Subject: Mobile screw conveyor for malt and grist

Hello,

We equip small breweries and distilleries, whose staff still carry malt up a ladder to the mill or mash vessel. We want a mobile inclined screw conveyor that one person can roll into place, fill from sacks at floor level and roll away again. We expect to sell about 120 a year, as a solid mid-priced machine.

It handles malt, grist and dry powders at about 0.55 kg a litre, up to four hours a day for ten years. We need at least 1.4 cubic metres an hour. The hopper should hold 20 litres or more, with its edge no higher than 700 mm. People will rest a 25 kg sack on that edge.

The vessels' rims are up to 1.7 m high, and the middle of the filling opening lies 200 mm inside the rim. We join the outlet to the vessel with our own sleeve, which clamps on 50 mm of plain pipe, 114.3 mm outside diameter.

The machine must go through doorways 800 mm wide and 2.5 m high, and take no more than 2.4 m of floor length. Please keep it under 120 kg. It must stay upright when it stands across a 10 degree ramp, and it must not roll while working.

Malt dust hangs around the machine. The supply is 400 V three-phase, 50 Hz, from five-pin 16 A sockets outside the dusty area, about 4 m away.

Everything that touches the product must be fit for food and for washing at 70 °C. One person must be able to take the screw out for cleaning without removing the drive, lifting no more than 20 kg. Wash water must drain from the foot. On the filling side, hands must be kept from the screw to ISO 13857.

Regards

The designer's answer:

**What the brief fixes**

- Rate: 1.4 m³/h, up a tube steep enough for a 2.4 m floor length.
- Spout: above a 1.7 m rim, with its centre 200 mm inside it.
- Weight on the wheels: about 105 kg of machine, 25 kg of sack, 13 kg of malt in the hopper and 11 kg in a full tube, or 154 kg.
- Worst case for the screw: a stall. I take 110 N·m, about 2.4 times the rated torque.

**Getting over the rim**

1. *Slope 50°.* At 35°, even a mouth at 1.7 m needs 2.4 m of floor between foot and outlet, and the drive adds 0.4 m. At 60°, with the spout at its present height, the tube's underside comes within 195 mm of the spout's centre line at rim height. At 50° that distance is 275 mm.

2. *Spout.* A branch leaves the tube's underside 35° from plumb, and a mitred elbow turns it straight down. The mouth is 1,831 mm above the floor. The end is 114.3 mm pipe, with 117 mm of plain length on its shortest side for the sleeve. A grid of 30 mm squares, welded in at the mouth, keeps hands from the flight. The shortest way between them is about 128 mm, where ISO 13857 asks 120 mm; a spout 55 mm shorter would leave 73 mm. That grist runs through the grid without bridging is to be tested.

**Moving the malt**

3. *Tube and screw.* The tube is 114.3 x 3 pipe, so tube, neck and spout share one stock. The flight is 100 mm across on a 40 mm pipe, with 76 mm pitch, at 140 rpm. It sweeps 4.2 m³/h; at 40 per cent fill, less the flight's own volume, that is 1.6 m³/h. An 88.9 mm tube with the same gap, and a pitch in the same proportion, would give about 0.6 m³/h.

4. *Stiffness.* The screw weighs about 13 kg, or 33 N/m across its axis. Over 2.47 m, with EI of 12,000 N·m², it sags 5wL⁴/384EI = 1.3 mm. The gap to the tube is 4.15 mm.

5. *Flight length.* Thirty-two rings run from the foot to 13 mm past the outlet's far edge, so malt is pushed right across the opening.

**Where the drive goes**

6. *At the foot.* The geared motor weighs 31 kg. At the head it would move the centre of mass forward by over 0.5 m, from 0.67 to about 1.2 m from the base's rear end. The front wheels stand at 1.08 m, so the machine would fall on its nose.

7. *Size.* Lifting the malt takes only a few watts. The 0.75 kW motor and 10:1 worm gearbox, 45 N·m at 140 rpm, leave a reserve for friction and for starting a packed tube, which is to be tested.

**A screw that comes out past a fixed drive**

8. *Foot joint.* If the screw's own shaft ran on into the gearbox, it would have to be threaded back through the foot seal after every clean. Instead the drive shaft stays in the gearbox and ends in a 23.5 mm hexagon, which enters a 24 mm socket in the screw. A cone on its tip finds the socket. The hexagon slides with 6.7 mm of float; a wash 50 K hotter lengthens the screw by 2 mm.

9. *Drive shaft.* It is 420 stainless, hardened and ground under the seal. At the keyway, taken as 21 mm round, a stall gives 16T/πd³ = 60 MPa.

10. *Head bearing.* The screw hangs from one sealed 6205 bearing in the end cover, outside the product. With wall friction of 0.4, thrust is 45/(0.035 × tan 40.9°) + 97 N = 1.6 kN, and 3.7 kN at a stall. Only about half the static rating of 7.8 kN, or 3.9 kN, may be axial; that is close on an assumed torque, so the maker's stall torque is needed before release. A circlip on the tail shaft passes this pull to the bearing; I estimate that it holds about 5.5 kN, still to be tested. With an equivalent load of 1.96 kN, life is (14/1.96)³ = 364 million turns, or 43,000 h; the brief asks for up to 14,600 h.

11. *Seals.* Each end has a dry-running PTFE lip seal. What passes the foot seal is flung off by a collar on the shaft and leaves by a hole in the gearbox flange, so it stays out of the gearbox.

**Filling at knee height**

12. *Hopper.* Its rim is at 615 mm and it holds about 23 litres. A whole sack is about 45 litres, but a hopper that size would have to be wider or stand higher; the operator pours as the level falls.

13. *Grate.* It has 30 mm squares, for which ISO 13857 asks 120 mm. The shortest way from it round the throat's lip to the flight is about 130 mm. Two screws hold it.

**Standing and rolling**

14. *Frame.* Tube, prop and base form a bolted triangle. The base is 40 x 3 square tube, 745 mm wide at the front and narrower at the drive end. At 605 mm, a sideways push of about 100 N at 2 m height would lift two wheels; this width takes about 140 N and leaves 55 mm to spare in the doorway. A band round the tube takes the prop, and a welded stop keeps it from sliding uphill.

15. *Castors.* Two swivelling castors with brakes stand at the hopper end and two fixed ones at the front. On a level floor the front ones carry about 43 kg each, of a rated 75 kg; across the ramp the lower one carries more, still to be worked out.

**How it is made at 120 a year**

No mould pays at this number. The metal parts made for this machine are 304 stainless, except the 420 shaft.

- *Pipes and square tubes:* sawn, mitred or saddle-cut from stock. The flanges butt on the tube's ends, so they need not fit round the raw pipe.
- *Flanges, lugs, ears, grate, spout grid:* laser-cut plate, mostly 6 mm, with clearance holes.
- *Hopper:* four laser-cut 2 mm sheets, folded with one bend radius and TIG-welded.
- *Flight:* laser-cut split rings pressed to pitch. At 3,840 a year they justify a pair of dies.
- *Seal plate, end cover, shafts, sockets:* turned; the drive socket's hexagon is broached.
- *Gaskets:* 2 mm silicone, squeezed to 1.6 mm by steel shims, so that the bolts clamp metal.
- *Bought:* geared motor, castors, bearing, seals, circlips, drain plug, starter plug, fasteners.

**Order of assembly**

1. Weld the base and bolt on the castors. Weld the prop.
2. Weld the grid into the spout. Slide the band on the tube; weld on flanges, neck, branch, spout, drain socket, ears and stop. Polish, and fit the drain plug.
3. Lock the drive shaft in the gearbox, slide the seal plate over it, and bolt the drive to the foot flange.
4. Bolt the tube's foot to the base, then fit the prop between the base and the band.
5. Put the rings and both end plugs on the centre pipe before welding, because the end rings lie over the plugs. Weld and straighten.
6. Fit end cover, seal and bearing to the screw. Slide it in, turn it onto the hexagon and bolt the cover.
7. Bolt on hopper and grate, wire and earth the motor, and check the direction of turning.

**Check against the brief**

- Rate 1.4 m³/h: 1.6 calculated with no allowance for fall-back; to be tested. If more than 0.2 falls back, the screw must turn faster.
- Hopper 20 litres, edge at 700 mm: met, 23 litres and 615 mm.
- Sack on the edge: the hopper's strength is not shown; the stress in its rim and throat must be worked out.
- Rim 1.7 m, opening 200 mm in: met, mouth at 1,831 mm and 275 mm of reach.
- Sleeve, 50 mm: met, 117 mm.
- Doorway: met, 745 mm wide and 2,185 mm high.
- Length 2.4 m: met, 2.12 m.
- Mass 120 kg: 105 kg by calculation; the weight of the emergency stop, the folding prop with its winch and leg and any fold-out legs is still to be added.
- 10° ramp: the centre of mass is about 0.66 m high and 0.27 m inside the wheel line, which gives 22° empty and slightly less full. A sack on the downhill edge shifts the centre by 35 mm (25 × 215 / 154), which leaves about 18°; to be tested.
- Standing still: two castor brakes; to be tested.
- Rolling by one person: no figure yet; the push it takes, and where the hands go, must be settled.
- Ten years' duty: met for the bearing; seal wear to be tested, and the gearbox's life to be had from its maker.
- Dust: the motor is flameproof, but its marking for dust must be confirmed before ordering. The starter plug is not flameproof and belongs at the socket outside the dust, on a 5 m lead.
- Food and 70 °C wash: materials and float suit it; seals to be tested.
- Screw removal: missed. The weight is met, about 15 kg with its cover, and the drive stays on. But drawn straight out, the screw needs about 4 m of headroom, where one person could fall or drop it. The prop must fold under a hand winch, so that the screw is drawn out from the floor, and a leg must hold up the lowered head, or the machine can fall on its nose as the screw comes out. The fold, the winch's place and the balance during lowering are to be worked out, and handling by one person tested.
- Drainage: missed by a little; the drain's lower edge lies 16.5 mm up the tube from the foot flange's face, and about 5 ml stays behind. With the screw out, a cloth pushed through the open port takes it up. This stays open: the port must reach down to the seal plate, or the buyer be asked whether wiping will do.
- Guarding on the filling side: met, about 130 mm.
- Price: not costed.

**No emergency stop, on a base that can tip**

- Emergency stop: missed, there is none on the machine. One approved for dust must sit by the hopper and trip the starter, through a lead with more cores. A starter whose no-volt release an outside contact can trip has to be found, and how the lead branches to button and motor in the dust has to be worked out.
- A sideways push of about 140 N at 2 m height lifts two wheels (1,030 N × 0.27 m / 2 m). Steer from the hopper end. The base must have fold-out legs if the pull of fitting the sleeve, to be measured, asks for them.

Neither the stop nor any fold-out legs are in the model that follows, nor is the folding prop with its winch and leg. All of these hold up its release, and together must add less than 15 kg (120 − 105).

**Weak spots still open**
- The hopper's rear corners slope at 31° and the throat's floor at 30°; damp powder may hang there. If a trial shows that it does, the walls must be steeper.
- The throat's two uphill corners stand 0.7 mm outside the neck's bore, which leaves a small ledge to clean; the throat must be about 2 mm narrower there.
- The head bearing does not align itself, so the head flange must be welded square to 0.2 mm.

design.py (build123d, millimetres) builds the pieces and their assembly, and ends with product, the parts list, where each made piece names the folder of its shop programs. Its other words: bodies: what moves as one, the first standing still; joins: how the copies of a body hold; joints: a tree, each at 0 in the pose drawn; rolls: how it runs on the floor; cables: drawn only; order: each copy with the way it comes from, and how far; show: about six seconds of the product at work; along: threaded on before the wire is fixed; carries: the load of its use; yearly: how many are made in a year; spec: the ratings, loads, sizes and flows of such a product. Part 1 of 2:

FILE: design.py
"""Mobile inclined screw conveyor in stainless steel, driven at its foot by a worm gearbox and a flameproof motor."""
from math import asin, atan2, cos, degrees, hypot, radians, sin, sqrt, tan

from build123d import *


# Plate and bolts
PLATE_T = 6
M8_HOLE, M10_HOLE = 9, 11
HEX = {8: (13, 5.3, 6.8, 9.2), 10: (16, 6.4, 8.4, 11.4)}  # across flats; heights of head, nut, and nut with its nylon collar
WASHER_T, SHIM_T = 2, 1.6
M10_WASHER, M8_LOCK, M10_LOCK = (10.5, 20, WASHER_T), (8.7, 13.5, WASHER_T), (10.7, 16.6, WASHER_T)  # bore, outside, thickness
M8_SHIM, M10_SHIM = (8.4, 16, SHIM_T), (10.5, 18, SHIM_T)  # gasket stops, and packing between welded lugs, chosen to suit
GASKET_T, GASKET_GAP = 2, SHIM_T  # silicone, squeezed by a fifth until the flanges clamp the shims in its holes
M8_POCKET, M10_POCKET = M8_SHIM[1] - 0.3, M10_SHIM[1] - 0.3  # the silicone grips the shims

WHEEL_D, WHEEL_W, CASTOR_H, CASTOR_T, TRAIL, AXLE_D = 75, 25, 100, 2.5, 30, 8
SWIVEL_HUB, FIXED_HUB, RACE_D, RACE_H = 32, 29, 50, 9
AXLE_Z = WHEEL_D / 2 - CASTOR_H
PEDAL_X, PEDAL_Z = -45, -20  # the pedal's rivet
PAD_L, PAD_W, PAD_T = 80, 70, 10
PAD_HOLES = list(GridLocations(61.5, 51.5, 2, 2))  # the castor plate's pattern
REAR_CASTOR, FRONT_CASTOR = (36, 216), (1080, 332)

# Base: a trapezium of square tube, measured on its centre lines
RAIL = 40
REAR_X, CROSS_X, FRONT_X = 20, 458, 1100
REAR_W, FRONT_W = 460, 700
RAIL_Z = CASTOR_H + PAD_T + RAIL / 2
SPLAY = degrees(atan2((FRONT_W - REAR_W) / 2, FRONT_X - REAR_X))
CROSS_W = REAR_W + 2 * (CROSS_X - REAR_X) * tan(radians(SPLAY)) - RAIL / cos(radians(SPLAY))
LUG_W, LUG_H = 30, 22
PIVOT_Z = RAIL_Z + RAIL / 2 + LUG_H

# Casing: z runs up the tube from its foot, +x points to its underside
SLOPE, FOOT_X, FOOT_Z = 50, 342, 217
CASING = Pos(FOOT_X, 0, FOOT_Z) * Rot(0, 90 - SLOPE, 0)
TUBE_D, TUBE_WALL, TUBE_L = 114.3, 3, 2490  # 4 inch pipe, schedule 10S, measured over its flanges
TUBE_R, BORE = TUBE_D / 2, TUBE_D - 2 * TUBE_WALL
SPIGOT_D, SPIGOT_H = BORE - 0.6, GASKET_GAP + 2
FOOT_D, FOOT_HOLES = 200, list(PolarLocations(165 / 2, 4, 45))
HEAD_D, HEAD_HOLES = 160, list(PolarLocations(138 / 2, 4, 45))
PORT_D = BORE - 0.4  # inlet and outlet, flush with the bores of neck and branch
NECK_AT, NECK_H, NECK_FLANGE, NECK_HOLES = 117, 106, 150, list(GridLocations(124, 124, 2, 2))
SADDLE_D, SADDLE_TIP = TUBE_D + 0.1, 18  # the tips of a saddle end this far from the tube's axis
OUTLET_AT, BRANCH_LEAN, BRANCH_L, SPOUT_L = 2390, 35, 100, 135  # the branch leans from the plumb line; the spout keeps its grid more than 120 from the flight
BRANCH_SKEW = SLOPE - BRANCH_LEAN
EAR_Y, EAR_L = 30, 75  # the inner edge of an ear's root lies on the tube, and the weld fills the vee outside it
EAR_PIVOT = (CASING.inverse() * Pos(CROSS_X, 0, PIVOT_Z)).position
DRAIN_AT, DRAIN_H, DRAIN_D, DRAIN_BORE, DRAIN_PORT = 34, 75, 45, 34.5, 35  # under the foot, between the ears
DRAIN_THREAD, DRAIN_PITCH, DRAIN_TAP_L, DRAIN_PLUG_L = 36, 1.5, 17, 16  # for a plug DIN 910 M36 x 1.5
DRAIN_RING = (36.3, 42, 2)  # DIN 7603

# Band and prop. Tube, prop and base are a triangle, bolted tight at this slope.
BAND_AT, BAND_W, BAND_T, BAND_GAP, BAND_BOLT, BAND_TIP = 1226, 25, 5, 4, 80, 93
STOP_L, STOP_W = 25, 12  # under the tube; the prop pushes the band uphill against it
BOSS_D, BOSS_L = 18, 21
BOSS_TAP_L = 18.5
LEG, RUNG, CAP_T = 30, 25, 3
RUNG_AT = (257, 738)
BAND_CENTRE = (CASING * Pos(0, 0, BAND_AT)).position
PROP_H = hypot(BAND_CENTRE.X - FRONT_X, BAND_CENTRE.Z - PIVOT_Z)
PROP = Pos(FRONT_X, 0, PIVOT_Z) * Rot(0, degrees(asin((BAND_CENTRE.X - FRONT_X) / PROP_H)), 0)
LEG_FOOT_Y, LEG_TOP_Y, LEG_Z = FRONT_W / 2, TUBE_R + BAND_T + BOSS_L + SHIM_T + PLATE_T / 2, LUG_H + CAP_T
LEG_LEAN = degrees(atan2(LEG_FOOT_Y - LEG_TOP_Y, PROP_H - 2 * LEG_Z))
RUNG_L = [2 * (LEG_FOOT_Y - (z - LEG_Z) * tan(radians(LEG_LEAN))) - LEG / cos(radians(LEG_LEAN)) for z in RUNG_AT]

# Sawn square tube: size, length, and the mitres at its start and end
WALL, INNER_R = {RAIL: 3, LEG: 2, RUNG: 2}, 1
SIDE_RAIL = (RAIL, (FRONT_X - REAR_X) / cos(radians(SPLAY)), SPLAY / 2 - 45, SPLAY / 2 + 45)
REAR_RAIL = (RAIL, REAR_W, SPLAY / 2 - 45, 45 - SPLAY / 2)
FRONT_RAIL = (RAIL, FRONT_W, -45 - SPLAY / 2, 45 + SPLAY / 2)
CROSS_RAIL = (RAIL, CROSS_W, -SPLAY, SPLAY)
PROP_LEG = (LEG, (PROP_H - 2 * LEG_Z) / cos(radians(LEG_LEAN)), LEG_LEAN, LEG_LEAN)
LOWER_RUNG, UPPER_RUNG = [(RUNG, length, LEG_LEAN, -LEG_LEAN) for length in RUNG_L]

# Hopper: a pyramid under an upright band, and a throat that leads to the sloping flange
HOPPER_X, HOPPER_Z, HOPPER_W, RIM_W, SKIRT_H = 246, 615, 450, 20, 75
SHEET_T, BEND_R, SEAM_GAP = 2, 2, 0.05
THROAT_W, THROAT_REAR = 100, 68
THROAT_LIP, THROAT_UP = 18, 30  # the throat's uphill wall
FLOOR_W, THROAT_DOWN, FLOOR_GAP = 50, 48, 0.4
HOPPER = Pos(HOPPER_X, 0, HOPPER_Z)
HOPPER_SEAT = CASING * Pos(-NECK_H - GASKET_GAP - PLATE_T, 0, NECK_AT) * Rot(0, -90, 0)  # the flange's top; +x is uphill
LIP_TOP, LIP_END, FLOOR_END = [(HOPPER.inverse() * HOPPER_SEAT * Pos(x, 0, z)).position
                               for x, z in ((THROAT_UP, THROAT_LIP), (THROAT_UP, SEAM_GAP), (-THROAT_DOWN, FLOOR_GAP))]
THROAT_TAPER = (THROAT_W - FLOOR_W) / (LIP_TOP.Z - FLOOR_END.Z)
LIP_W = FLOOR_W + THROAT_TAPER * (LIP_END.Z - FLOOR_END.Z)
SKIRT = HOPPER_W / 2 - RIM_W
GRATE_Z, MESH, MESH_R, MESH_COUNT = -150, 30, 3, (8, 7)  # ISO 13857: squares of 30, more than 120 from the flight
GRATE_REAR, GRATE_FRONT, GRATE_SIDE = [SKIRT - (SKIRT - throat) * (GRATE_Z + SKIRT_H) / (LIP_TOP.Z + SKIRT_H) - SEAM_GAP
                                       for throat in (THROAT_REAR, LIP_TOP.X, THROAT_W / 2)]
GRATE_SCREW_Y, GRATE_EYE = 85, 22  # two screws hold the grate down on lugs
GRATE_LUG_L = GRATE_SIDE - PAD_T * (SKIRT - THROAT_W / 2) / (-SKIRT_H - LIP_TOP.Z) - GRATE_SCREW_Y

# Drive: IEC B5 flanges of 200, bolt circle 165, register 130. 0.75 kW at 1400 rpm gives 45 N m at 140 rpm, and draws 1.9 A a phase.
SEAL_PLATE_T, DRIVE_FLANGE_T = 6, 12
REGISTER_D, REGISTER_H = 130, 4
PLATE_REGISTER_D = REGISTER_D - 0.04  # h7
BOX_L, BOX_W, BOX_FOOT, BOX_DROP, BOX_CENTRES, BOX_INPUT = 172, 112, 86, 111, 75, 135
HUB_D, HUB_L, HUB_BORE = 45, 120, 25  # hollow output, 25 H8
CAP_D, CAP_H, CAP_SEAT, CAP_WALL, CAP_BEAD = 64, 30, 5, 1.5, 0.5  # over the turning hub
BOX_FOOT_HOLES, BOX_FOOT_T = (130, 90), 14
LEAK_D = 12  # at the low side of the output flange: what passes the foot seal falls out here
MOTOR_D, MOTOR_L, MOTOR_NECK, COWL_L, FINS, GRILLE_RINGS = 165, 290, 60, 100, 28, (29, 38, 47, 56)
TERMINAL_D, TERMINAL_AT, TERMINAL_H, TERMINAL_SCREWS, GLAND_H = 136, 100, 240, 6, 182
GLAND_L, RATING_ANGLE = 108, 55
LEAD_D = 11  # H07RN-F 4 G 1.5: three phases, and earth to the motor's earth screw
BOX_Z = -GASKET_GAP - SEAL_PLATE_T
GEARBOX = CASING * Pos(0, 0, BOX_Z)
INPUT = Pos(-BOX_INPUT, BOX_CENTRES, -BOX_DROP) * Rot(0, 90, 0) * Rot(0, 0, 180)  # the motor's face, on the gearbox
MOTOR = GEARBOX * INPUT
HUB_CAP = Pos(0, 0, CAP_SEAT - BOX_DROP - BOX_W / 2) * Rot(180, 0, 0)  # on the gearbox
STARTER_L, STARTER_W, STARTER_GLAND = 130, 84, 30
STARTER = Pos(270, 430, STARTER_W / 2) * Rot(0, 90, 0)

# Screw. It hangs from a deep-groove bearing at the head; its foot floats on the hexagon of a shaft that stays in the gearbox.
PIPE_D, PIPE_WALL, PIPE_Z = 40, 3, 20
PIPE_L = TUBE_L - 2 * PIPE_Z
SCREW_D, FLIGHT_BORE, FLIGHT_T, PITCH = 100, 40.2, 3, 76  # right hand; the rings go on slack, and close on the pipe as they are pulled to pitch
TURNS, FLIGHT_Z = 32, 22  # from the drain right across the outlet, to its far edge
FLIGHT_ANGLE, ROOT_GAP = 358, 0.4  # degrees: each split ring is nearly one turn, and is butt-welded to the next
FLIGHT_STEP = FLIGHT_ANGLE + ROOT_GAP
FLIGHT_RISE = PITCH * FLIGHT_STEP / 360
PIPE_SEAT, PLUG_L, COLLAR_L = 34.5, 55, 5  # the pipe's ends are drilled out for the plugs
PLUG_D = PIPE_SEAT - 0.05
SOCKET_AF, SOCKET_HEX_L, SOCKET_BORE, SOCKET_L, SOCKET_MOUTH = 24, 36, 24.25, 48, 30
FLOAT = 7  # under the socket, for 4 of length tolerance and 2 of growth in a hot wash

# Shafts, seals and bearing
DRIVE_AF, HEX_D, HEX_L = SOCKET_AF - 0.5, 27, 34  # the play lets the screw lean by a degree
PILOT_D, PILOT_L = 10, 14  # the cone picks up the screw, which slides in lying on the tube's wall
LAND_D, NOSE_D, NOSE_L = 35, 32, 4  # under the lip seals, with a lead-in
THROWER_D, THROWER_AT = 40, 26  # flings what leaks off the shaft
JOURNAL_D = HUB_BORE - 0.03  # f7, slides in the hollow output
DRIVE_Z = PIPE_Z - COLLAR_L - FLOAT
DRIVE_SHOULDER = DRIVE_Z - BOX_Z + BOX_DROP - HUB_L / 2
DRIVE_L = DRIVE_SHOULDER + HUB_L - 2
KEY_W, KEY_H, KEY_L, KEY_DEPTH = 8, 7, 50, 4  # DIN 6885 A
KEY_AT = DRIVE_SHOULDER + HUB_L / 2
END_TAP_L, END_DRILL_L, CENTRE_D, END_WASHER_D = 25, 31, 12, 42
SEAT_D, SEAL_W, SEAL_DEPTH, LEAD_IN, SHAFT_HOLE = 52, 7, 7.5, 0.5, 44  # lip seals 35 x 52 x 7, each on a shoulder
SEAL_CASE_D = SEAT_D + 0.1  # ISO 6194 oversize, for the press fit
BEARING_BORE, BEARING_W, BEARING_Z = 25, 15, 8  # 6205
CLIP_D, CLIP_T, CLIP_GROOVE = 55, 2, 2.15  # DIN 472
TAIL_CLIP_D, TAIL_CLIP_T, TAIL_GROOVE = 23.9, 1.2, 1.3  # DIN 471
COVER_T, COVER_BOSS_D, COVER_H, COVER_EDGE = 10, 72, 38, 3
TAIL_D = BEARING_BORE + 0.01  # k6
TAIL_SHOULDER = PIPE_Z + GASKET_GAP + BEARING_Z
TAIL_L = TAIL_SHOULDER + BEARING_W + 4

UP = (Align.CENTER, Align.CENTER, Align.MIN)
DOWN = (Align.CENTER, Align.CENTER, Align.MAX)


# ---- Frame

def square_tube(size, length, start, end):
    with BuildPart() as tube:
        with BuildSketch(Plane.YZ.offset(-size)):
            RectangleRounded(size, size, WALL[size] + INNER_R)
            RectangleRounded(size - 2 * WALL[size], size - 2 * WALL[size], INNER_R, mode=Mode.SUBTRACT)
        extrude(amount=length + 2 * size)
        split(bisect_by=Plane(Rot(0, 0, -start) * Rot(0, 90, 0)), keep=Keep.TOP)
        split(bisect_by=Plane(Pos(length, 0, 0) * Rot(0, 0, -end) * Rot(0, 90, 0)), keep=Keep.BOTTOM)
    return tube.part


def make_side_rail():
    return square_tube(*SIDE_RAIL)


def make_rear_rail():
    return square_tube(*REAR_RAIL)


def make_front_rail():
    return square_tube(*FRONT_RAIL)


def make_cross_rail():
    return square_tube(*CROSS_RAIL)


def make_leg():
    return square_tube(*PROP_LEG)


def make_lower_rung():
    return square_tube(*LOWER_RUNG)


def make_upper_rung():
    return square_tube(*UPPER_RUNG)


def make_leg_cap():
    with BuildPart() as cap:
        with BuildSketch():
            RectangleRounded(LEG, LEG, WALL[LEG] + INNER_R)
        extrude(amount=CAP_T)
    return cap.part


def make_lug():
    """Its eye is the origin; it stands on its edge at -y."""
    with BuildPart() as lug:
        with BuildSketch():
            Circle(LUG_W / 2)
            Rectangle(LUG_W, LUG_H, align=(Align.CENTER, Align.MAX))
            Circle(M10_HOLE / 2, mode=Mode.SUBTRACT)
        extrude(amount=PLATE_T)
    return lug.part


def make_castor_pad():
    with BuildPart() as pad:
        with BuildSketch():
            RectangleRounded(PAD_L, PAD_W, PLATE_T)
        extrude(amount=PAD_T)
        with Locations(*PAD_HOLES):
            Hole(8 / 2)  # M8
    return pad.part


def make_band():
    """A slit collar; one bolt through its ears, at -x, draws it shut."""
    with BuildPart() as band:
        with BuildSketch() as section:
            Circle(TUBE_R + BAND_T)
            Rectangle(BAND_TIP, BAND_GAP + 2 * BAND_T, align=(Align.MAX, Align.CENTER))
            Circle(TUBE_R, mode=Mode.SUBTRACT)
            Rectangle(BAND_TIP, BAND_GAP, align=(Align.MAX, Align.CENTER), mode=Mode.SUBTRACT)
            for y, radius in ((BAND_GAP / 2 + BAND_T, BAND_T), (BAND_GAP / 2, 2 * BAND_T)):
                fillet([v for v in section.vertices() if abs(abs(v.Y) - y) < 0.01 and v.X > 1 - BAND_TIP], radius)
        extrude(amount=BAND_W / 2, both=True)
        with Locations(Pos(-BAND_BOLT, 0, 0) * Rot(90, 0, 0)):
            Hole(M8_HOLE / 2)
    return band.part


def make_band_stop():
    with BuildPart() as stop:
        with BuildSketch():
            RectangleRounded(STOP_L, STOP_W, 2)
        extrude(amount=PLATE_T)
    return stop.part


def make_band_boss():
    with BuildPart() as boss:
        Cylinder(BOSS_D / 2, BOSS_L, align=UP)
        with Locations((0, 0, BOSS_L)):
            CounterBoreHole(8.5 / 2, 10 / 2, BOSS_TAP_L)  # M10
    return boss.part


# ---- Casing

def make_tube():
    with BuildPart() as tube:
        with BuildSketch(Plane.XY.offset(PLATE_T)):
            Circle(TUBE_R)
            Circle(BORE / 2, mode=Mode.SUBTRACT)
        extrude(amount=TUBE_L - 2 * PLATE_T)
        with Locations(Pos(0, 0, NECK_AT) * Rot(0, -90, 0), Pos(0, 0, OUTLET_AT) * Rot(0, 90 + BRANCH_SKEW, 0)):
            Cylinder(PORT_D / 2, TUBE_D, align=UP, mode=Mode.SUBTRACT)
        with Locations(Pos(0, 0, DRAIN_AT) * Rot(0, 90, 0)):
            Cylinder(DRAIN_PORT / 2, TUBE_D, align=UP, mode=Mode.SUBTRACT)
    return tube.part


def pipe_stub(length, mitre=0, skew=None):
    """Pipe along z with a mitre at its far end. With a skew it has a saddle for the tube, whose axis crosses the origin."""
    with BuildPart() as stub:
        with BuildSketch(Plane.XY.offset(0 if skew is None else -TUBE_R)):
            Circle(TUBE_R)
            Circle(BORE / 2, mode=Mode.SUBTRACT)
        extrude(amount=length + TUBE_D)
        split(bisect_by=Plane(Pos(0, 0, length) * Rot(0, -mitre, 0)), keep=Keep.BOTTOM)
        if skew is not None:
            split(bisect_by=Plane(Rot(0, -skew, 0)).offset(SADDLE_TIP))
            Cylinder(SADDLE_D / 2, 2 * TUBE_D, rotation=(0, 90 - skew, 0), mode=Mode.SUBTRACT)
    return stub.part


def make_neck():
    return pipe_stub(NECK_H - PLATE_T, skew=0)


def make_branch():
    return pipe_stub(BRANCH_L, -BRANCH_LEAN / 2, BRANCH_SKEW)


def make_spout():
    return pipe_stub(SPOUT_L, -BRANCH_LEAN / 2)


def make_spout_grid():
    """Keeps hands from the screw at the outlet; its bars end on the spout's bore."""
    with BuildPart() as grid:
        with BuildSketch():
            Circle(BORE / 2 - SEAM_GAP)
            with GridLocations(MESH + PLATE_T, MESH + PLATE_T, 4, 4):
                RectangleRounded(MESH, MESH, MESH_R, mode=Mode.SUBTRACT)
        extrude(amount=PLATE_T)
    return grid.part


def make_drain_socket():
    """The tube's axis is its x axis."""
    with BuildPart() as socket:
        Cylinder(DRAIN_D / 2, DRAIN_H, align=UP)
        Cylinder(SADDLE_D / 2, TUBE_D, rotation=(0, 90, 0), mode=Mode.SUBTRACT)
        with Locations((0, 0, DRAIN_H)):
            CounterBoreHole(DRAIN_BORE / 2, DRAIN_THREAD / 2, DRAIN_TAP_L)
    return socket.part


def round_flange(outside, places, hole, thickness):
    with BuildPart() as flange:
        with BuildSketch():
            Circle(outside / 2)
            Circle(BORE / 2, mode=Mode.SUBTRACT)
            with Locations(*places):
                Circle(hole / 2, mode=Mode.SUBTRACT)
        extrude(amount=thickness)
    return flange.part


def make_foot_flange():
    return round_flange(FOOT_D, FOOT_HOLES, M10_HOLE, PLATE_T)


def make_foot_gasket():
    return round_flange(FOOT_D, FOOT_HOLES, M10_POCKET, GASKET_T)


def make_head_flange():
    return round_flange(HEAD_D, HEAD_HOLES, M8_HOLE, PLATE_T)


def make_head_gasket():
    return round_flange(HEAD_D, HEAD_HOLES, M8_POCKET, GASKET_T)


def square_flange(opening, hole, thickness):
    with BuildPart() as flange:
        with BuildSketch():
            RectangleRounded(NECK_FLANGE, NECK_FLANGE, PLATE_T)
            add(opening, mode=Mode.SUBTRACT)
            with Locations(*NECK_HOLES):
                Circle(hole / 2, mode=Mode.SUBTRACT)
        extrude(amount=thickness)
    return flange.part


def make_neck_flange():
    return square_flange(Circle(BORE / 2), M8_HOLE, PLATE_T)


def make_neck_gasket():
    return square_flange(Circle(BORE / 2), M8_POCKET, GASKET_T)


def make_hopper_flange():
    """Its opening is flush with the throat"""
    throat = Polygon((-THROAT_DOWN, -FLOOR_W / 2), (THROAT_UP, -LIP_W / 2), (THROAT_UP, LIP_W / 2), (-THROAT_DOWN, FLOOR_W / 2), align=None)
    return square_flange(throat, M8_HOLE, PLATE_T)


def make_tube_ear():
    """Welded to the tube's underside and to the foot flange; drawn in the casing's x and z."""
    root = sqrt(TUBE_R ** 2 - EAR_Y ** 2)
    with BuildPart() as ear:
        with BuildSketch():
            Polygon((root, PLATE_T), (FOOT_D / 2 - PLATE_T, PLATE_T), (EAR_PIVOT.X + LUG_W / 2, EAR_PIVOT.Z - LUG_W / 3),
                    (EAR_PIVOT.X + LUG_W / 2, EAR_PIVOT.Z + LUG_W / 2), (root, EAR_L), align=None)
            fillet(vertices().group_by(Axis.X)[-1], LUG_W / 2)
            with Locations((EAR_PIVOT.X, EAR_PIVOT.Z)):
                Circle(M10_HOLE / 2, mode=Mode.SUBTRACT)
        extrude(amount=PLATE_T)
    return ear.part

def make_seal_plate():
    """Its joint face is z = 0."""
    with BuildPart() as plate:
        Cylinder(FOOT_D / 2, SEAL_PLATE_T, align=DOWN)
        Cylinder(SPIGOT_D / 2, SPIGOT_H, align=UP)
        Cylinder(PLATE_REGISTER_D / 2, SEAL_PLATE_T + REGISTER_H, align=DOWN)
        chamfer(plate.edges().sort_by(Axis.Z)[0], LEAD_IN)
        with Locations((0, 0, SPIGOT_H)):
            CounterBoreHole(SHAFT_HOLE / 2, SEAT_D / 2, SEAL_DEPTH)
        chamfer(plate.edges().group_by(Axis.Z)[-1], LEAD_IN)
        with Locations(*FOOT_HOLES):
            Hole(M10_HOLE / 2)
    return plate.part


def make_end_cover():
    """Its joint face is z = 0."""
    with BuildPart() as cover:
        Cylinder(HEAD_D / 2, COVER_T, align=UP)
        Cylinder(SPIGOT_D / 2, SPIGOT_H, align=DOWN)
        Cylinder(COVER_BOSS_D / 2, COVER_H, align=UP)
        chamfer(cover.edges().sort_by(Axis.Z)[-1], COVER_EDGE)
        with Locations(Plane.XY.offset(-SPIGOT_H).reverse()):
            CounterBoreHole(SHAFT_HOLE / 2, SEAT_D / 2, SEAL_DEPTH)
        chamfer(cover.edges().group_by(Axis.Z)[0], LEAD_IN)
        with Locations((0, 0, COVER_H)):
            CounterSinkHole(SEAT_D / 2, SEAT_D / 2 + LEAD_IN, COVER_H - BEARING_Z, 90)
        with Locations((0, 0, BEARING_Z + BEARING_W)):
            Cylinder(CLIP_D / 2, CLIP_GROOVE, align=UP, mode=Mode.SUBTRACT)
        with Locations(*HEAD_HOLES):
            Hole(M8_HOLE / 2)
    return cover.part

# ---- Hopper

def panel_stations(*throat):
    """A panel's inner face from rim to throat: distance from the hopper's middle, height, and its two edges there."""
    return [(x, z, -x, x) for x, z in ((HOPPER_W / 2, 0), (SKIRT, 0), (SKIRT, -SKIRT_H))] + list(throat)


def cheek(z):
    """The station of a side panel's throat at height z, between the throat's floor and the sloping flange."""
    floor = -THROAT_REAR + (FLOOR_END.X + THROAT_REAR) * (z - LIP_TOP.Z) / (FLOOR_END.Z - LIP_TOP.Z)
    return (FLOOR_W + THROAT_TAPER * (z - FLOOR_END.Z)) / 2, z, floor, FLOOR_END.X + (z - FLOOR_END.Z) / tan(radians(SLOPE))


THROAT_EDGES = (-THROAT_W / 2, THROAT_W / 2)
REAR_PANEL = panel_stations((THROAT_REAR, LIP_TOP.Z, *THROAT_EDGES), (-FLOOR_END.X, FLOOR_END.Z, -FLOOR_W / 2, FLOOR_W / 2))
FRONT_PANEL = panel_stations((LIP_TOP.X, LIP_TOP.Z, *THROAT_EDGES), (LIP_END.X, LIP_END.Z, -LIP_W / 2, LIP_W / 2))
RIGHT_PANEL = panel_stations((THROAT_W / 2, LIP_TOP.Z, -THROAT_REAR, LIP_TOP.X), cheek(LIP_END.Z), cheek(FLOOR_END.Z + 1))
LEFT_PANEL = [(x, z, -y1, -y0) for x, z, y0, y1 in RIGHT_PANEL]


def panel_flats(stations):
    """The flats between the bends: plane, length, edges at the start and the end, and the bend that follows, + away from the inside."""
    points = [Vector(x, 0, z) for x, z, _, _ in stations]
    runs = [b - a for a, b in zip(points, points[1:])]
    bends = [0] + [round(a.get_signed_angle(b, Vector(0, -1, 0)), 6) for a, b in zip(runs, runs[1:])] + [0]
    setbacks = [(BEND_R + SHEET_T * (bend > 0)) * tan(radians(abs(bend) / 2)) for bend in bends]
    for i, run in enumerate(runs):
        way, first, last = run.normalized(), Vector(stations[i][2:]), Vector(stations[i + 1][2:])
        start, end = [tuple(first + (last - first) * s / run.length + (SEAM_GAP, -SEAM_GAP))[:2] for s in (setbacks[i], run.length - setbacks[i + 1])]
        plane = Plane(points[i] + way * setbacks[i], way, way.cross(Vector(0, 1, 0)))
        yield plane, run.length - setbacks[i] - setbacks[i + 1], start, end, bends[i + 1]


def bend_edges(before, after):
    """A bend is as wide as the narrower of its two flats."""
    return max(before[0], after[0]), min(before[1], after[1])


def panel(stations):
    flats = list(panel_flats(stations))
    with BuildPart() as sheet:
        for i, (plane, length, start, end, bend) in enumerate(flats):
            with BuildSketch(plane):
                Polygon((0, start[0]), (length, end[0]), (length, end[1]), (0, start[1]), align=None)
            extrude(amount=SHEET_T)
            if bend:
                y0, y1 = bend_edges(end, flats[i + 1][2])
                with BuildSketch(Plane(plane.from_local_coords((length, 0, 0)), plane.y_dir, plane.x_dir)):
                    Polygon((y0, 0), (y1, 0), (y1, SHEET_T), (y0, SHEET_T), align=None)
                centre = plane.from_local_coords((length, 0, SHEET_T + BEND_R if bend > 0 else -BEND_R))
                revolve(axis=Axis(centre, (0, -bend, 0)), revolution_arc=abs(bend))
    return sheet.part


def make_rear_panel():
    return panel(REAR_PANEL)


def make_front_panel():
    return panel(FRONT_PANEL)


def make_right_panel():
    return panel(RIGHT_PANEL)


def make_left_panel():
    return panel(LEFT_PANEL)


def make_grate():
    """Keeps hands from the screw. It rests on the tips of its bars, deep in the pyramid, so that grain runs down the walls between them"""
    with BuildPart() as grate:
        with BuildSketch():
            Rectangle(GRATE_REAR + GRATE_FRONT, 2 * GRATE_SIDE)
            with GridLocations(MESH + PLATE_T, MESH + PLATE_T, *MESH_COUNT):
                RectangleRounded(MESH, MESH, MESH_R, mode=Mode.SUBTRACT)
            with GridLocations(0, 2 * GRATE_SCREW_Y, 1, 2):
                RectangleRounded(GRATE_EYE, GRATE_EYE, MESH_R)
                Circle(M8_HOLE / 2, mode=Mode.SUBTRACT)
        extrude(amount=PLATE_T)
    return grate.part


def make_grate_lug():
    """Welded to the hopper's wall by its edge at +y"""
    with BuildPart() as lug:
        with BuildSketch():
            Circle(GRATE_EYE / 2)
            Rectangle(GRATE_EYE, GRATE_LUG_L, align=(Align.CENTER, Align.MIN))
        extrude(amount=PAD_T)
        Hole(8 / 2)  # M8
    return lug.part


# ---- Screw

def make_centre_pipe():
    with BuildPart() as pipe:
        Cylinder(PIPE_D / 2, PIPE_L, align=UP)
        Hole(PIPE_D / 2 - PIPE_WALL)
        with Locations(Plane.XY.offset(PIPE_L), Plane.XY.reverse()):
            Hole(PIPE_SEAT / 2, PLUG_L + 1)
    return pipe.part


def make_flight():
    """A split ring, pressed to its pitch."""
    middle = (FLIGHT_BORE + SCREW_D) / 4
    path = Helix(PITCH, PITCH * FLIGHT_ANGLE / 360, middle)
    with BuildPart() as flight:
        with BuildSketch(Plane.XZ), Locations((middle, 0)):
            Rectangle((SCREW_D - FLIGHT_BORE) / 2, FLIGHT_T / (path % 0).Y)
        sweep(path=path, is_frenet=True)
    return flight.part


# Turned outlines as (diameter, z). The pipe ends at z = 0 of a plug; the hexagon begins at z = 0 of the drive shaft.
PLUG = [(PLUG_D - 2, -PLUG_L), (PLUG_D, 1 - PLUG_L), (PLUG_D, 0), (PIPE_D, 0)]
TAIL_END = [(PIPE_D, COLLAR_L), (LAND_D, COLLAR_L), (LAND_D, TAIL_SHOULDER - NOSE_L), (NOSE_D, TAIL_SHOULDER),
            (TAIL_D, TAIL_SHOULDER), (TAIL_D, TAIL_L - 1), (TAIL_D - 2, TAIL_L)]
PILOT_END = [(PILOT_D, -HEX_L - PILOT_L), (HEX_D, -HEX_L), (HEX_D, 0), (NOSE_D, 0), (LAND_D, NOSE_L), (LAND_D, THROWER_AT), (THROWER_D, THROWER_AT)]
KEYED_END = [(THROWER_D, THROWER_AT + COLLAR_L), (LAND_D, THROWER_AT + COLLAR_L), (LAND_D, DRIVE_SHOULDER),
             (JOURNAL_D, DRIVE_SHOULDER), (JOURNAL_D, DRIVE_L - 1), (JOURNAL_D - 2, DRIVE_L)]


def turned(outline):
    with BuildPart() as part:
        with BuildSketch(Plane.XZ):
            Polygon((0, outline[0][1]), *[(d / 2, z) for d, z in outline], (0, outline[-1][1]), align=None)
        revolve(axis=Axis.Z)
    return part.part


def make_tail_shaft():
    with BuildPart() as shaft:
        add(turned(PLUG + TAIL_END))
        with Locations((0, 0, TAIL_SHOULDER + BEARING_W)):
            add(ring(TAIL_CLIP_D, LAND_D, TAIL_GROOVE), mode=Mode.SUBTRACT)
    return shaft.part


def make_drive_socket():
    with BuildPart() as socket:
        add(turned(PLUG + [(PIPE_D, COLLAR_L)]))
        with Locations(Pos(0, 0, COLLAR_L - SOCKET_HEX_L)):
            add(hexagon(SOCKET_AF, SOCKET_HEX_L), mode=Mode.SUBTRACT)
        with Locations((0, 0, COLLAR_L)):
            CounterSinkHole(SOCKET_BORE / 2, SOCKET_MOUTH / 2, SOCKET_L, 90)
    return socket.part


def make_drive_shaft():
    with BuildPart() as shaft:
        add(turned(PILOT_END + KEYED_END))
        with BuildSketch():
            Circle(LAND_D / 2)
            RegularPolygon(DRIVE_AF / 2, 6, major_radius=False, mode=Mode.SUBTRACT)
        extrude(amount=-HEX_L - PILOT_L, mode=Mode.SUBTRACT)
        with BuildSketch(Plane.YZ.offset(JOURNAL_D / 2 - KEY_DEPTH)), Locations((0, KEY_AT)):
            SlotOverall(KEY_L, KEY_W, rotation=90)
        extrude(amount=KEY_H, mode=Mode.SUBTRACT)
        with Locations((0, 0, DRIVE_L)):
            CounterSinkHole(10 / 2, CENTRE_D / 2, END_TAP_L, 60)  # M10
            Hole(8.5 / 2, END_DRILL_L)
    return shaft.part


def make_end_washer():
    with BuildPart() as washer:
        Cylinder(END_WASHER_D / 2, PLATE_T, align=UP)
        Hole(M10_HOLE / 2)
    return washer.part


# ---- Bought: drive

def make_gearbox():
    """Its output flange is z = 0."""
    with BuildPart() as box:
        with Locations((0, 0, -BOX_DROP)):
            with Locations((-6, -BOX_FOOT, 0)):
                Box(BOX_L - 12, BOX_FOOT + BOX_CENTRES + 44, BOX_W, align=(Align.CENTER, Align.MIN, Align.CENTER))
            fillet(box.edges().filter_by(Axis.X).group_by(Axis.Y)[-1], 20)
            with Locations(Pos(0, -BOX_FOOT, 0) * Rot(90, 0, 0)):  # the foot: two pads, four holes, and the oil plug between them
                Box(BOX_L, BOX_W, BOX_FOOT_T, align=DOWN)
                Box(BOX_L - 80, BOX_W, 5, align=DOWN, mode=Mode.SUBTRACT)
                with GridLocations(*BOX_FOOT_HOLES, 2, 2):
                    Hole(M10_HOLE / 2, BOX_FOOT_T)
                with Locations((0, 0, -5)):
                    add(hexagon(17, 6))
        Cylinder(FOOT_D / 2, DRIVE_FLANGE_T, align=DOWN)
        Cylinder(REGISTER_D / 2 + 1, BOX_DROP, align=DOWN)
        CounterSinkHole(REGISTER_D / 2, REGISTER_D / 2 + 1, REGISTER_H + 1, 90)
        Cylinder(REGISTER_D / 2 - 10, BOX_DROP - BOX_W / 2, align=DOWN, mode=Mode.SUBTRACT)
        with Locations(*FOOT_HOLES):
            Hole(M10_HOLE / 2, DRIVE_FLANGE_T)
        Hole(HUB_D / 2 + 0.05)
        with Locations(Pos(0, 0, (BOX_W + LEAK_D) / 2 - BOX_DROP) * Rot(0, 90, 0)):
            Cylinder(LEAK_D / 2, FOOT_D, align=UP, mode=Mode.SUBTRACT)
        with Locations(HUB_CAP):
            Cylinder(CAP_D / 2 + 0.05, CAP_SEAT, align=UP, mode=Mode.SUBTRACT)
            Cylinder(CAP_D / 2 + CAP_BEAD + 0.05, CAP_SEAT / 2 + 0.05, align=UP, mode=Mode.SUBTRACT)
        with Locations(INPUT):
            Cylinder(FOOT_D / 2, DRIVE_FLANGE_T, align=UP)
            Cone(REGISTER_D / 2 + 10, 40, BOX_INPUT - BOX_L / 2, align=UP)
            with Locations(*FOOT_HOLES):
                Hole(10 / 2, DRIVE_FLANGE_T)  # M10
    return box.part


def make_output_hub():
    with BuildPart() as hub:
        add(ring(HUB_BORE, HUB_D, HUB_L, 0.5))
        Box(HUB_BORE / 2 + 3.3, KEY_W, HUB_L, align=(Align.MIN, Align.CENTER, Align.MIN), mode=Mode.SUBTRACT)
    return hub.part


def make_hub_cap():
    with BuildPart() as cap:
        Cylinder(CAP_D / 2, CAP_H, align=UP)
        fillet(cap.edges().sort_by(Axis.Z)[-1], 3)
        Cone(CAP_D / 2, CAP_D / 2 + CAP_BEAD, CAP_SEAT / 2, align=UP)
        Cylinder(CAP_D / 2 - CAP_WALL, CAP_H - CAP_WALL, align=UP, mode=Mode.SUBTRACT)
    return cap.part


def make_motor():
    """Its flange is z = 0 and its terminal box faces +y."""
    with BuildPart() as motor:
        with BuildSketch(Plane.XY.offset(-MOTOR_NECK)):
            Circle(MOTOR_D / 2 - 14)
            with PolarLocations(MOTOR_D / 2 - 9, FINS):
                Rectangle(14, 4)  # fins
        extrude(amount=COWL_L + MOTOR_NECK - MOTOR_L)
        Cylinder(FOOT_D / 2, DRIVE_FLANGE_T, align=DOWN)
        Cylinder(REGISTER_D / 2 - 2, MOTOR_NECK, align=DOWN)
        with Locations((0, 0, COWL_L - MOTOR_L)):
            Cylinder(MOTOR_D / 2 - 1.5, 25, align=DOWN)  # rear end shield
        with Locations(*FOOT_HOLES):
            Hole(M10_HOLE / 2, DRIVE_FLANGE_T)
        with Locations(Pos(0, TERMINAL_H, -TERMINAL_AT) * Rot(-90, 0, 0)):  # flameproof terminal box, its cover on six screws
            Cylinder(38, TERMINAL_H, align=DOWN)
            Cone(46, 41, 8, align=UP)
            Cylinder(TERMINAL_D / 2 - 10, 100, align=DOWN)
            Cylinder(TERMINAL_D / 2, 20, align=DOWN)
            with PolarLocations(TERMINAL_D / 2 - 8, TERMINAL_SCREWS, 15):
                add(hexagon(10, 4))
        with Locations(Rot(0, 0, RATING_ANGLE) * Pos(MOTOR_D / 2 - 2, 0, COWL_L - MOTOR_L + 2)):  # rating plate on its pad
            Box(8, 55, 28, align=(Align.MAX, Align.CENTER, Align.MIN))
        with Locations(Pos(0, GLAND_H, -TERMINAL_AT) * Rot(180, 0, 0)):  # gland with its cable clamp and bell mouth
            Cylinder(27, 84, align=UP)
            Cylinder(19, GLAND_L, align=UP)
            with Locations((0, 0, 90)):
                Box(74, 26, 9)
            with Locations((0, 0, GLAND_L)):
                Cone(19, 26, 18, align=UP)
                Cone(8, 22, 18, align=UP, mode=Mode.SUBTRACT)
    return motor.part


def make_motor_cowl():
    with BuildPart() as cowl:
        with Locations((0, 0, -MOTOR_L)):
            Cylinder(MOTOR_D / 2, COWL_L, align=UP)
        fillet(cowl.edges().sort_by(Axis.Z)[0], 20)
        offset(amount=-1.5, openings=cowl.faces().sort_by(Axis.Z)[-1])
        with BuildSketch(Plane.XY.offset(-MOTOR_L)):  # air grille
            for radius in GRILLE_RINGS:
                with PolarLocations(radius, radius // 2):
                    Rectangle(6, 7)
        extrude(amount=2, mode=Mode.SUBTRACT)
        with Locations((0, 0, COWL_L - MOTOR_L - 14)), PolarLocations(MOTOR_D / 2 - 1, 4, 45), Locations(Rot(0, 90, 0)):
            Cylinder(4.5, 4, align=UP)  # screw heads
    return cowl.part


def make_starter_plug():
    """The lead enters at z = 0; the pins are those of IEC 60309, 16 A, 3P + N + E"""
    with BuildPart() as plug:
        with Locations((0, 0, STARTER_GLAND)):
            Box(STARTER_W, STARTER_W, STARTER_L, align=UP)
            fillet(plug.edges(), 10)
            Cylinder(15, STARTER_GLAND, align=DOWN)
        with Locations(Pos(-STARTER_W / 2, 0, STARTER_GLAND + STARTER_L / 2) * Rot(0, -90, 0)):  # on-off knob
            Cylinder(22, 4, align=UP)
            Box(40, 10, 16, align=UP)
        with Locations((0, 0, STARTER_GLAND + STARTER_L)):
            Cylinder(56 / 2, 37, align=UP)
            Cylinder(52 / 2, 37, align=UP, mode=Mode.SUBTRACT)
            with PolarLocations(26.5 / 2, 5):
                Cylinder(5 / 2, 36, align=UP)
    return plug.part


def make_key():
    with BuildPart() as key:
        with BuildSketch():
            SlotOverall(KEY_L, KEY_W)
        extrude(amount=KEY_H)
        chamfer(key.faces().sort_by(Axis.Z)[0].edges() + key.faces().sort_by(Axis.Z)[-1].edges(), 0.3)
    return key.part


def make_lip_seal():
    """Its air side is z = 0; the springless lip leans towards the product."""
    with BuildPart() as seal:
        add(ring(LAND_D + 5, SEAL_CASE_D, SEAL_W, LEAD_IN))
        with BuildSketch(Plane.XZ), Locations((LAND_D / 2, 0)):
            Polygon((0, 4), (3, 2), (3, 3.2), (1, 4.5), (1, SEAL_W), (0, SEAL_W), align=None)
        revolve(axis=Axis.Z)
    return seal.part


def make_end_cap():
    with BuildPart() as cap:
        Cylinder(SEAT_D / 2, SEAL_W, align=DOWN)
        chamfer(cap.edges().filter_by(GeomType.CIRCLE), LEAD_IN)
        with Locations((0, 0, -2)):
            Cylinder(SEAT_D / 2 - 2, SEAL_W, align=DOWN, mode=Mode.SUBTRACT)
    return cap.part


def make_drain_plug():
    """The underside of its collar is z = 0."""
    with BuildPart() as plug:
        Cylinder(DRAIN_THREAD / 2, DRAIN_PLUG_L, align=DOWN)
        Cylinder(DRAIN_RING[1] / 2, 5, align=UP)
        add(hexagon(24, 16))
    return plug.part


def ring(bore, outside, height, edge=0):
    with BuildPart() as part:
        Cylinder(outside / 2, height, align=UP)
        Hole(bore / 2)
        if edge:
            chamfer(part.edges().filter_by(GeomType.CIRCLE), edge)
    return part.part


def make_circlip():
    with BuildPart() as clip:
        with BuildSketch():
            Circle(CLIP_D / 2)
            with Locations((1, 0)):
                Circle(CLIP_D / 2 - 3.7, mode=Mode.SUBTRACT)
            with Locations((CLIP_D / 2 - 4, 0)), GridLocations(0, 20, 1, 2):
                Circle(3.2)
                Circle(1.25, mode=Mode.SUBTRACT)
            Circle(CLIP_D / 2, mode=Mode.INTERSECT)
            Rectangle(CLIP_D, 14, align=(Align.MIN, Align.CENTER), mode=Mode.SUBTRACT)
        extrude(amount=CLIP_T)
    return clip.part


def make_shaft_circlip():
    with BuildPart() as clip:
        with BuildSketch():
            with Locations((-0.6, 0)):
                Circle(TAIL_CLIP_D / 2 + 2.4)
            with Locations((TAIL_CLIP_D / 2 + 1.5, 0)), GridLocations(0, 8.6, 1, 2):
                Circle(2.3)
                Circle(1, mode=Mode.SUBTRACT)
            Circle(TAIL_CLIP_D / 2, mode=Mode.SUBTRACT)
            Rectangle(TAIL_CLIP_D, 4.2, align=(Align.MIN, Align.CENTER), mode=Mode.SUBTRACT)
        extrude(amount=TAIL_CLIP_T)
    return clip.part


# ---- Bought: castors, with the top of the plate at z = 0

AXLE = Pos(0, 0, AXLE_Z) * Rot(90, 0, 0)
PEDAL_PIN = Pos(PEDAL_X, 0, PEDAL_Z) * Rot(90, 0, 0)


def castor_plate(hole):
    with BuildPart() as plate:
        with BuildSketch():
            RectangleRounded(PAD_L - 3, PAD_W - 3, 6)
            with Locations(*PAD_HOLES):
                Circle(hole / 2, mode=Mode.SUBTRACT)
        extrude(amount=-CASTOR_T)
    return plate.part


def fork_legs(hub, top, trail, *more):
    """Two pressed legs from height top down to the axle bolt."""
    with BuildPart() as legs:
        with BuildSketch(Plane.XZ):
            with Locations((0, top)):
                Rectangle(RACE_D - 8, CASTOR_T, align=(Align.CENTER, Align.MAX))
            with Locations((-trail, AXLE_Z)):
                Circle(10)
            for point in more:
                with Locations(point):
                    Circle(4)
            make_hull()
        extrude(amount=hub / 2 + CASTOR_T, both=True)
        Box(2 * WHEEL_D, hub, 2 * CASTOR_H, mode=Mode.SUBTRACT)
        with Locations(Pos(-trail, 0, 0) * AXLE):
            Cylinder(AXLE_D / 2, hub)
            with Locations(*[Rot(flip, 0, 0) * Pos(0, 0, hub / 2 + CASTOR_T) for flip in (0, 180)]):
                add(hexagon(13, 4))
    return legs.part


def make_fixed_bracket():
    with BuildPart() as bracket:
        add(castor_plate(8.5))
        add(fork_legs(FIXED_HUB, 0, 0))
    return bracket.part


def make_swivel_plate():
    with BuildPart() as plate:
        add(castor_plate(8.2))
        Cylinder(RACE_D / 2, RACE_H - 3, align=DOWN)
        Cylinder(5, RACE_H + 3, align=DOWN)  # king pin
    return plate.part


def make_swivel_fork():
    with BuildPart() as fork:
        add(fork_legs(SWIVEL_HUB, -RACE_H, TRAIL, (PEDAL_X, PEDAL_Z)))
        with Locations((0, 0, 2.9 - RACE_H)):
            Cylinder(RACE_D / 2, 6, align=DOWN)
        Hole(5.1, RACE_H + 4)
        with Locations(PEDAL_PIN):
            Cylinder(1.5, SWIVEL_HUB)
    return fork.part


def make_brake_pedal():
    with BuildPart() as pedal:
        with BuildSketch(Plane.XZ):
            Polygon((3, 3), (-16, 3), (-46, -4), (-46, -8), (-21, -4), (-20, -15.5), (-17, -13.8), (-16, -3), (3, -3), align=None)
            Circle(1.6, mode=Mode.SUBTRACT)
        extrude(amount=SWIVEL_HUB / 2 - 0.4, both=True)
    return pedal.part


def make_tyre():
    with BuildPart() as tyre:
        Cylinder(WHEEL_D / 2, WHEEL_W)
        fillet(tyre.edges().filter_by(GeomType.CIRCLE), 5)
        Hole(WHEEL_D / 2 - 7)
        Cylinder(WHEEL_D / 2 - 4, WHEEL_W / 2, mode=Mode.SUBTRACT)
    return tyre.part


def castor_wheel(hub):
    with BuildPart() as wheel:
        Cylinder(WHEEL_D / 2 - 7, WHEEL_W - 3)
        Cylinder(WHEEL_D / 2 - 4, WHEEL_W / 2)  # the rib that the tyre is cast round
        Cylinder(9, hub - 0.4)
        Hole(AXLE_D / 2 + 0.1)
    return wheel.part

# ---- Bought: fasteners

def hexagon(flats, height):
    with BuildPart() as part:
        with BuildSketch():
            RegularPolygon(flats / 2, 6, major_radius=False)
        extrude(amount=height)
    return part.part


def bolt(d, length):
    with BuildPart() as part:
        add(hexagon(*HEX[d][:2]))
        Cylinder(d / 2, length, align=DOWN)
    return part.part


def lock_nut(d):
    flats, _, height, overall = HEX[d]
    with BuildPart() as part:
        add(hexagon(flats, height))
        with Locations((0, 0, height)):
            Cone(0.47 * flats, 0.4 * flats, overall - height, align=UP)
        Hole(d / 2)
    return part.part


# ---- Places. A fastener's place is the face that it bears on, with z pointing out of the work.

def lift(z):
    return Pos(0, 0, z)


def behind(place, grip):
    """The far face of a bolted joint."""
    return place * lift(-grip) * Rot(180, 0, 0)


def across(side, y):
    return Pos(0, side * y, 0) * Rot(-90 * side, 0, 0)


def upright(y):
    """A plate that stands in the x-z plane, centred on y."""
    return Pos(0, y + PLATE_T / 2, 0) * Rot(90, 0, 0)


SIDES, HALF_TURNS = (-1, 1), (Rot(0, 0, 180), Rot(0, 0, 0))
REAR_CASTORS, FRONT_CASTORS = [[Pos(x, s * y, CASTOR_H) for s in SIDES] for x, y in (REAR_CASTOR, FRONT_CASTOR)]
WHEELS = [p * Pos(-TRAIL, 0, 0) * AXLE for p in REAR_CASTORS] + [p * AXLE for p in FRONT_CASTORS]
NECK = CASING * lift(NECK_AT) * Rot(0, -90, 0)

BRANCH = CASING * lift(OUTLET_AT) * Rot(0, 90 + BRANCH_SKEW, 0)
SPOUT = BRANCH * lift(BRANCH_L) * Rot(0, BRANCH_LEAN, 0) * lift(SPOUT_L) * Rot(180, 0, 0)
DRAIN = CASING * lift(DRAIN_AT) * Rot(0, 90, 0)
GRATE = HOPPER * Pos((GRATE_FRONT - GRATE_REAR) / 2, 0, GRATE_Z)
GRATE_SCREWS = [GRATE * turn * Pos(0, GRATE_SCREW_Y, PLATE_T) for turn in HALF_TURNS]
BAND = CASING * lift(BAND_AT)
COVER = CASING * lift(TUBE_L + GASKET_GAP)
DRIVE_SHAFT = CASING * lift(DRIVE_Z) * Rot(180, 0, 0)
HUB_END = DRIVE_SHAFT * lift(DRIVE_SHOULDER + HUB_L)
SQUEEZE = (GASKET_T - GASKET_GAP) / 2
FOOT_GRIP, HEAD_GRIP, NECK_GRIP = PLATE_T - BOX_Z + DRIVE_FLANGE_T, COVER_T + GASKET_GAP + PLATE_T, 2 * PLATE_T + GASKET_GAP
PIVOT_GRIP = 2 * PLATE_T + SHIM_T
CASTOR_SCREWS = [p * q * behind(Pos(), CASTOR_T) for p in REAR_CASTORS + FRONT_CASTORS for q in PAD_HOLES]
FOOT_BOLTS = [CASING * lift(PLATE_T) * p for p in FOOT_HOLES]
MOTOR_SCREWS = [behind(MOTOR * p, DRIVE_FLANGE_T) for p in FOOT_HOLES]
HEAD_BOLTS = [COVER * lift(COVER_T) * p for p in HEAD_HOLES]
NECK_BOLTS = [behind(HOPPER_SEAT * p, NECK_GRIP) for p in NECK_HOLES]
BAND_BOLTS = [BAND * Pos(-BAND_BOLT, 0, 0) * across(-1, BAND_GAP / 2 + BAND_T)]
PIVOT_BOLTS = ([Pos(CROSS_X, 0, PIVOT_Z) * across(s, EAR_Y + PIVOT_GRIP) for s in SIDES]
               + [PROP * across(s, LEG_FOOT_Y + PLATE_T / 2) for s in SIDES])
BOSS_SCREWS = [BAND * across(s, LEG_TOP_Y + PLATE_T / 2) for s in SIDES]
END_SCREW = HUB_END * lift(PLATE_T)
M8_NUTS = ([behind(p, HEAD_GRIP) for p in HEAD_BOLTS] + [behind(p, NECK_GRIP) for p in NECK_BOLTS]
           + [behind(p, BAND_GAP + 2 * BAND_T) for p in BAND_BOLTS])
M10_NUTS = [behind(p, FOOT_GRIP) for p in FOOT_BOLTS] + [behind(p, PIVOT_GRIP) for p in PIVOT_BOLTS]
M8_SHIMS = [p * lift(-COVER_T - SHIM_T) for p in HEAD_BOLTS] + [p * lift(-PLATE_T - SHIM_T) for p in NECK_BOLTS]
M10_SHIMS = [p * lift(-PLATE_T - SHIM_T) for p in FOOT_BOLTS + PIVOT_BOLTS + BOSS_SCREWS]
M10_SCREWS = BOSS_SCREWS + MOTOR_SCREWS + [END_SCREW]

if __name__ == "__main__":
    side_rail, lug, cap, leg, pad = make_side_rail(), make_lug(), make_leg_cap(), make_leg(), make_castor_pad()
    flight, ear, boss, seal, grate_lug = make_flight(), make_tube_ear(), make_band_boss(), make_lip_seal(), make_grate_lug()
    plate, fork, pedal, bracket = make_swivel_plate(), make_swivel_fork(), make_brake_pedal(), make_fixed_bracket()
    tyre, swivel_wheel, fixed_wheel, m8_nut, m10_nut = make_tyre(), castor_wheel(SWIVEL_HUB), castor_wheel(FIXED_HUB), lock_nut(8), lock_nut(10)
    m10_washer, m8_lock, m10_lock, m8_shim, m10_shim = [ring(*sizes) for sizes in (M10_WASHER, M8_LOCK, M10_LOCK, M8_SHIM, M10_SHIM)]
    m8x14, m8x16, m8x25, m8x30, m10x25, m10x30, m10x45 = bolt(8, 14), bolt(8, 16), bolt(8, 25), bolt(8, 30), bolt(10, 25), bolt(10, 30), bolt(10, 45)
    assembly = Compound(children=[
        *[Pos(REAR_X, s * REAR_W / 2, RAIL_Z) * Rot(0, 0, s * SPLAY) * Rot(90 - 90 * s, 0, 0) * side_rail for s in SIDES],  # Side rail
        Pos(REAR_X, -REAR_W / 2, RAIL_Z) * Rot(0, 0, 90) * make_rear_rail(),  # Rear rail-1
        Pos(FRONT_X, FRONT_W / 2, RAIL_Z) * Rot(0, 0, -90) * make_front_rail(),  # Front rail-1
        Pos(CROSS_X, CROSS_W / 2, RAIL_Z) * Rot(0, 0, -90) * make_cross_rail(),  # Cross rail-1
        *[p * pad for p in REAR_CASTORS + FRONT_CASTORS],  # Castor pad
        *[Pos(CROSS_X, 0, PIVOT_Z) * upright(s * (EAR_Y + SHIM_T + 1.5 * PLATE_T)) * lug for s in SIDES],  # Lug
        *[Pos(FRONT_X, 0, PIVOT_Z) * upright(s * (LEG_FOOT_Y - SHIM_T - PLATE_T)) * lug for s in SIDES],  # Lug
        *[PROP * upright(s * LEG_FOOT_Y) * Rot(0, 0, 180) * lug for s in SIDES],  # Lug
        *[PROP * lift(PROP_H) * upright(s * LEG_TOP_Y) * lug for s in SIDES],  # Lug
        *[PROP * Pos(0, s * LEG_FOOT_Y, LUG_H) * cap for s in SIDES],  # Leg cap
        *[PROP * Pos(0, s * LEG_TOP_Y, PROP_H - LEG_Z) * cap for s in SIDES],  # Leg cap
        *[PROP * turn * Pos(0, LEG_FOOT_Y, LEG_Z) * Rot(LEG_LEAN, 0, 0) * Rot(0, -90, 0) * Rot(180, 0, 0) * leg for turn in HALF_TURNS],  # Leg
        PROP * Pos(0, -RUNG_L[0] / 2, RUNG_AT[0]) * Plane.YZ.location * make_lower_rung(),  # Lower rung-1
        PROP * Pos(0, -RUNG_L[1] / 2, RUNG_AT[1]) * Plane.YZ.location * make_upper_rung(),  # Upper rung-1
        BAND * make_band(),  # Band-1
        BAND * Pos(TUBE_R, 0, (BAND_W + STOP_L) / 2) * Rot(0, 90, 0) * make_band_stop(),  # Band stop-1
        *[BAND * across(s, TUBE_R + BAND_T) * boss for s in SIDES],  # Band boss
        CASING * make_tube(),  # Tube-1
        CASING * make_foot_flange(),  # Foot flange-1
        CASING * lift(TUBE_L - PLATE_T) * make_head_flange(),  # Head flange-1
        *[CASING * upright(s * (EAR_Y + PLATE_T / 2)) * ear for s in SIDES],  # Tube ear
        DRAIN * make_drain_socket(),  # Drain socket-1
        DRAIN * lift(DRAIN_H) * ring(*DRAIN_RING),  # Drain ring-1
        DRAIN * lift(DRAIN_H + DRAIN_RING[2]) * make_drain_plug(),  # Drain plug-1
        NECK * make_neck(),  # Neck-1
        NECK * lift(NECK_H - PLATE_T) * make_neck_flange(),  # Neck flange-1
        BRANCH * make_branch(),  # Branch-1
        SPOUT * make_spout(),  # Spout-1
        SPOUT * make_spout_grid(),  # Spout grid-1
        NECK * lift(NECK_H - SQUEEZE) * make_neck_gasket(),  # Neck gasket-1
        HOPPER_SEAT * lift(-PLATE_T) * make_hopper_flange(),  # Hopper flange-1
        HOPPER * make_front_panel(),  # Front panel-1
        HOPPER * Rot(0, 0, 90) * make_left_panel(),  # Left panel-1
        HOPPER * Rot(0, 0, 180) * make_rear_panel(),  # Rear panel-1
        HOPPER * Rot(0, 0, 270) * make_right_panel(),  # Right panel-1
        *[p * lift(-PLATE_T - PAD_T) * grate_lug for p in GRATE_SCREWS],  # Grate lug
        GRATE * make_grate(),  # Grate-1
        CASING * lift(-GASKET_GAP - SQUEEZE) * make_foot_gasket(),  # Foot gasket-1
        CASING * lift(-GASKET_GAP) * make_seal_plate(),  # Seal plate-1
        CASING * lift(SPIGOT_H - GASKET_GAP - SEAL_DEPTH) * seal,  # Lip seal-1
        CASING * lift(TUBE_L - SQUEEZE) * make_head_gasket(),  # Head gasket-1
        COVER * make_end_cover(),  # End cover-1
        COVER * behind(lift(SEAL_DEPTH), SPIGOT_H) * seal,  # Lip seal-2
        COVER * lift(BEARING_Z) * ring(33.8, SEAT_D, BEARING_W, 0.5),  # Bearing outer ring-1
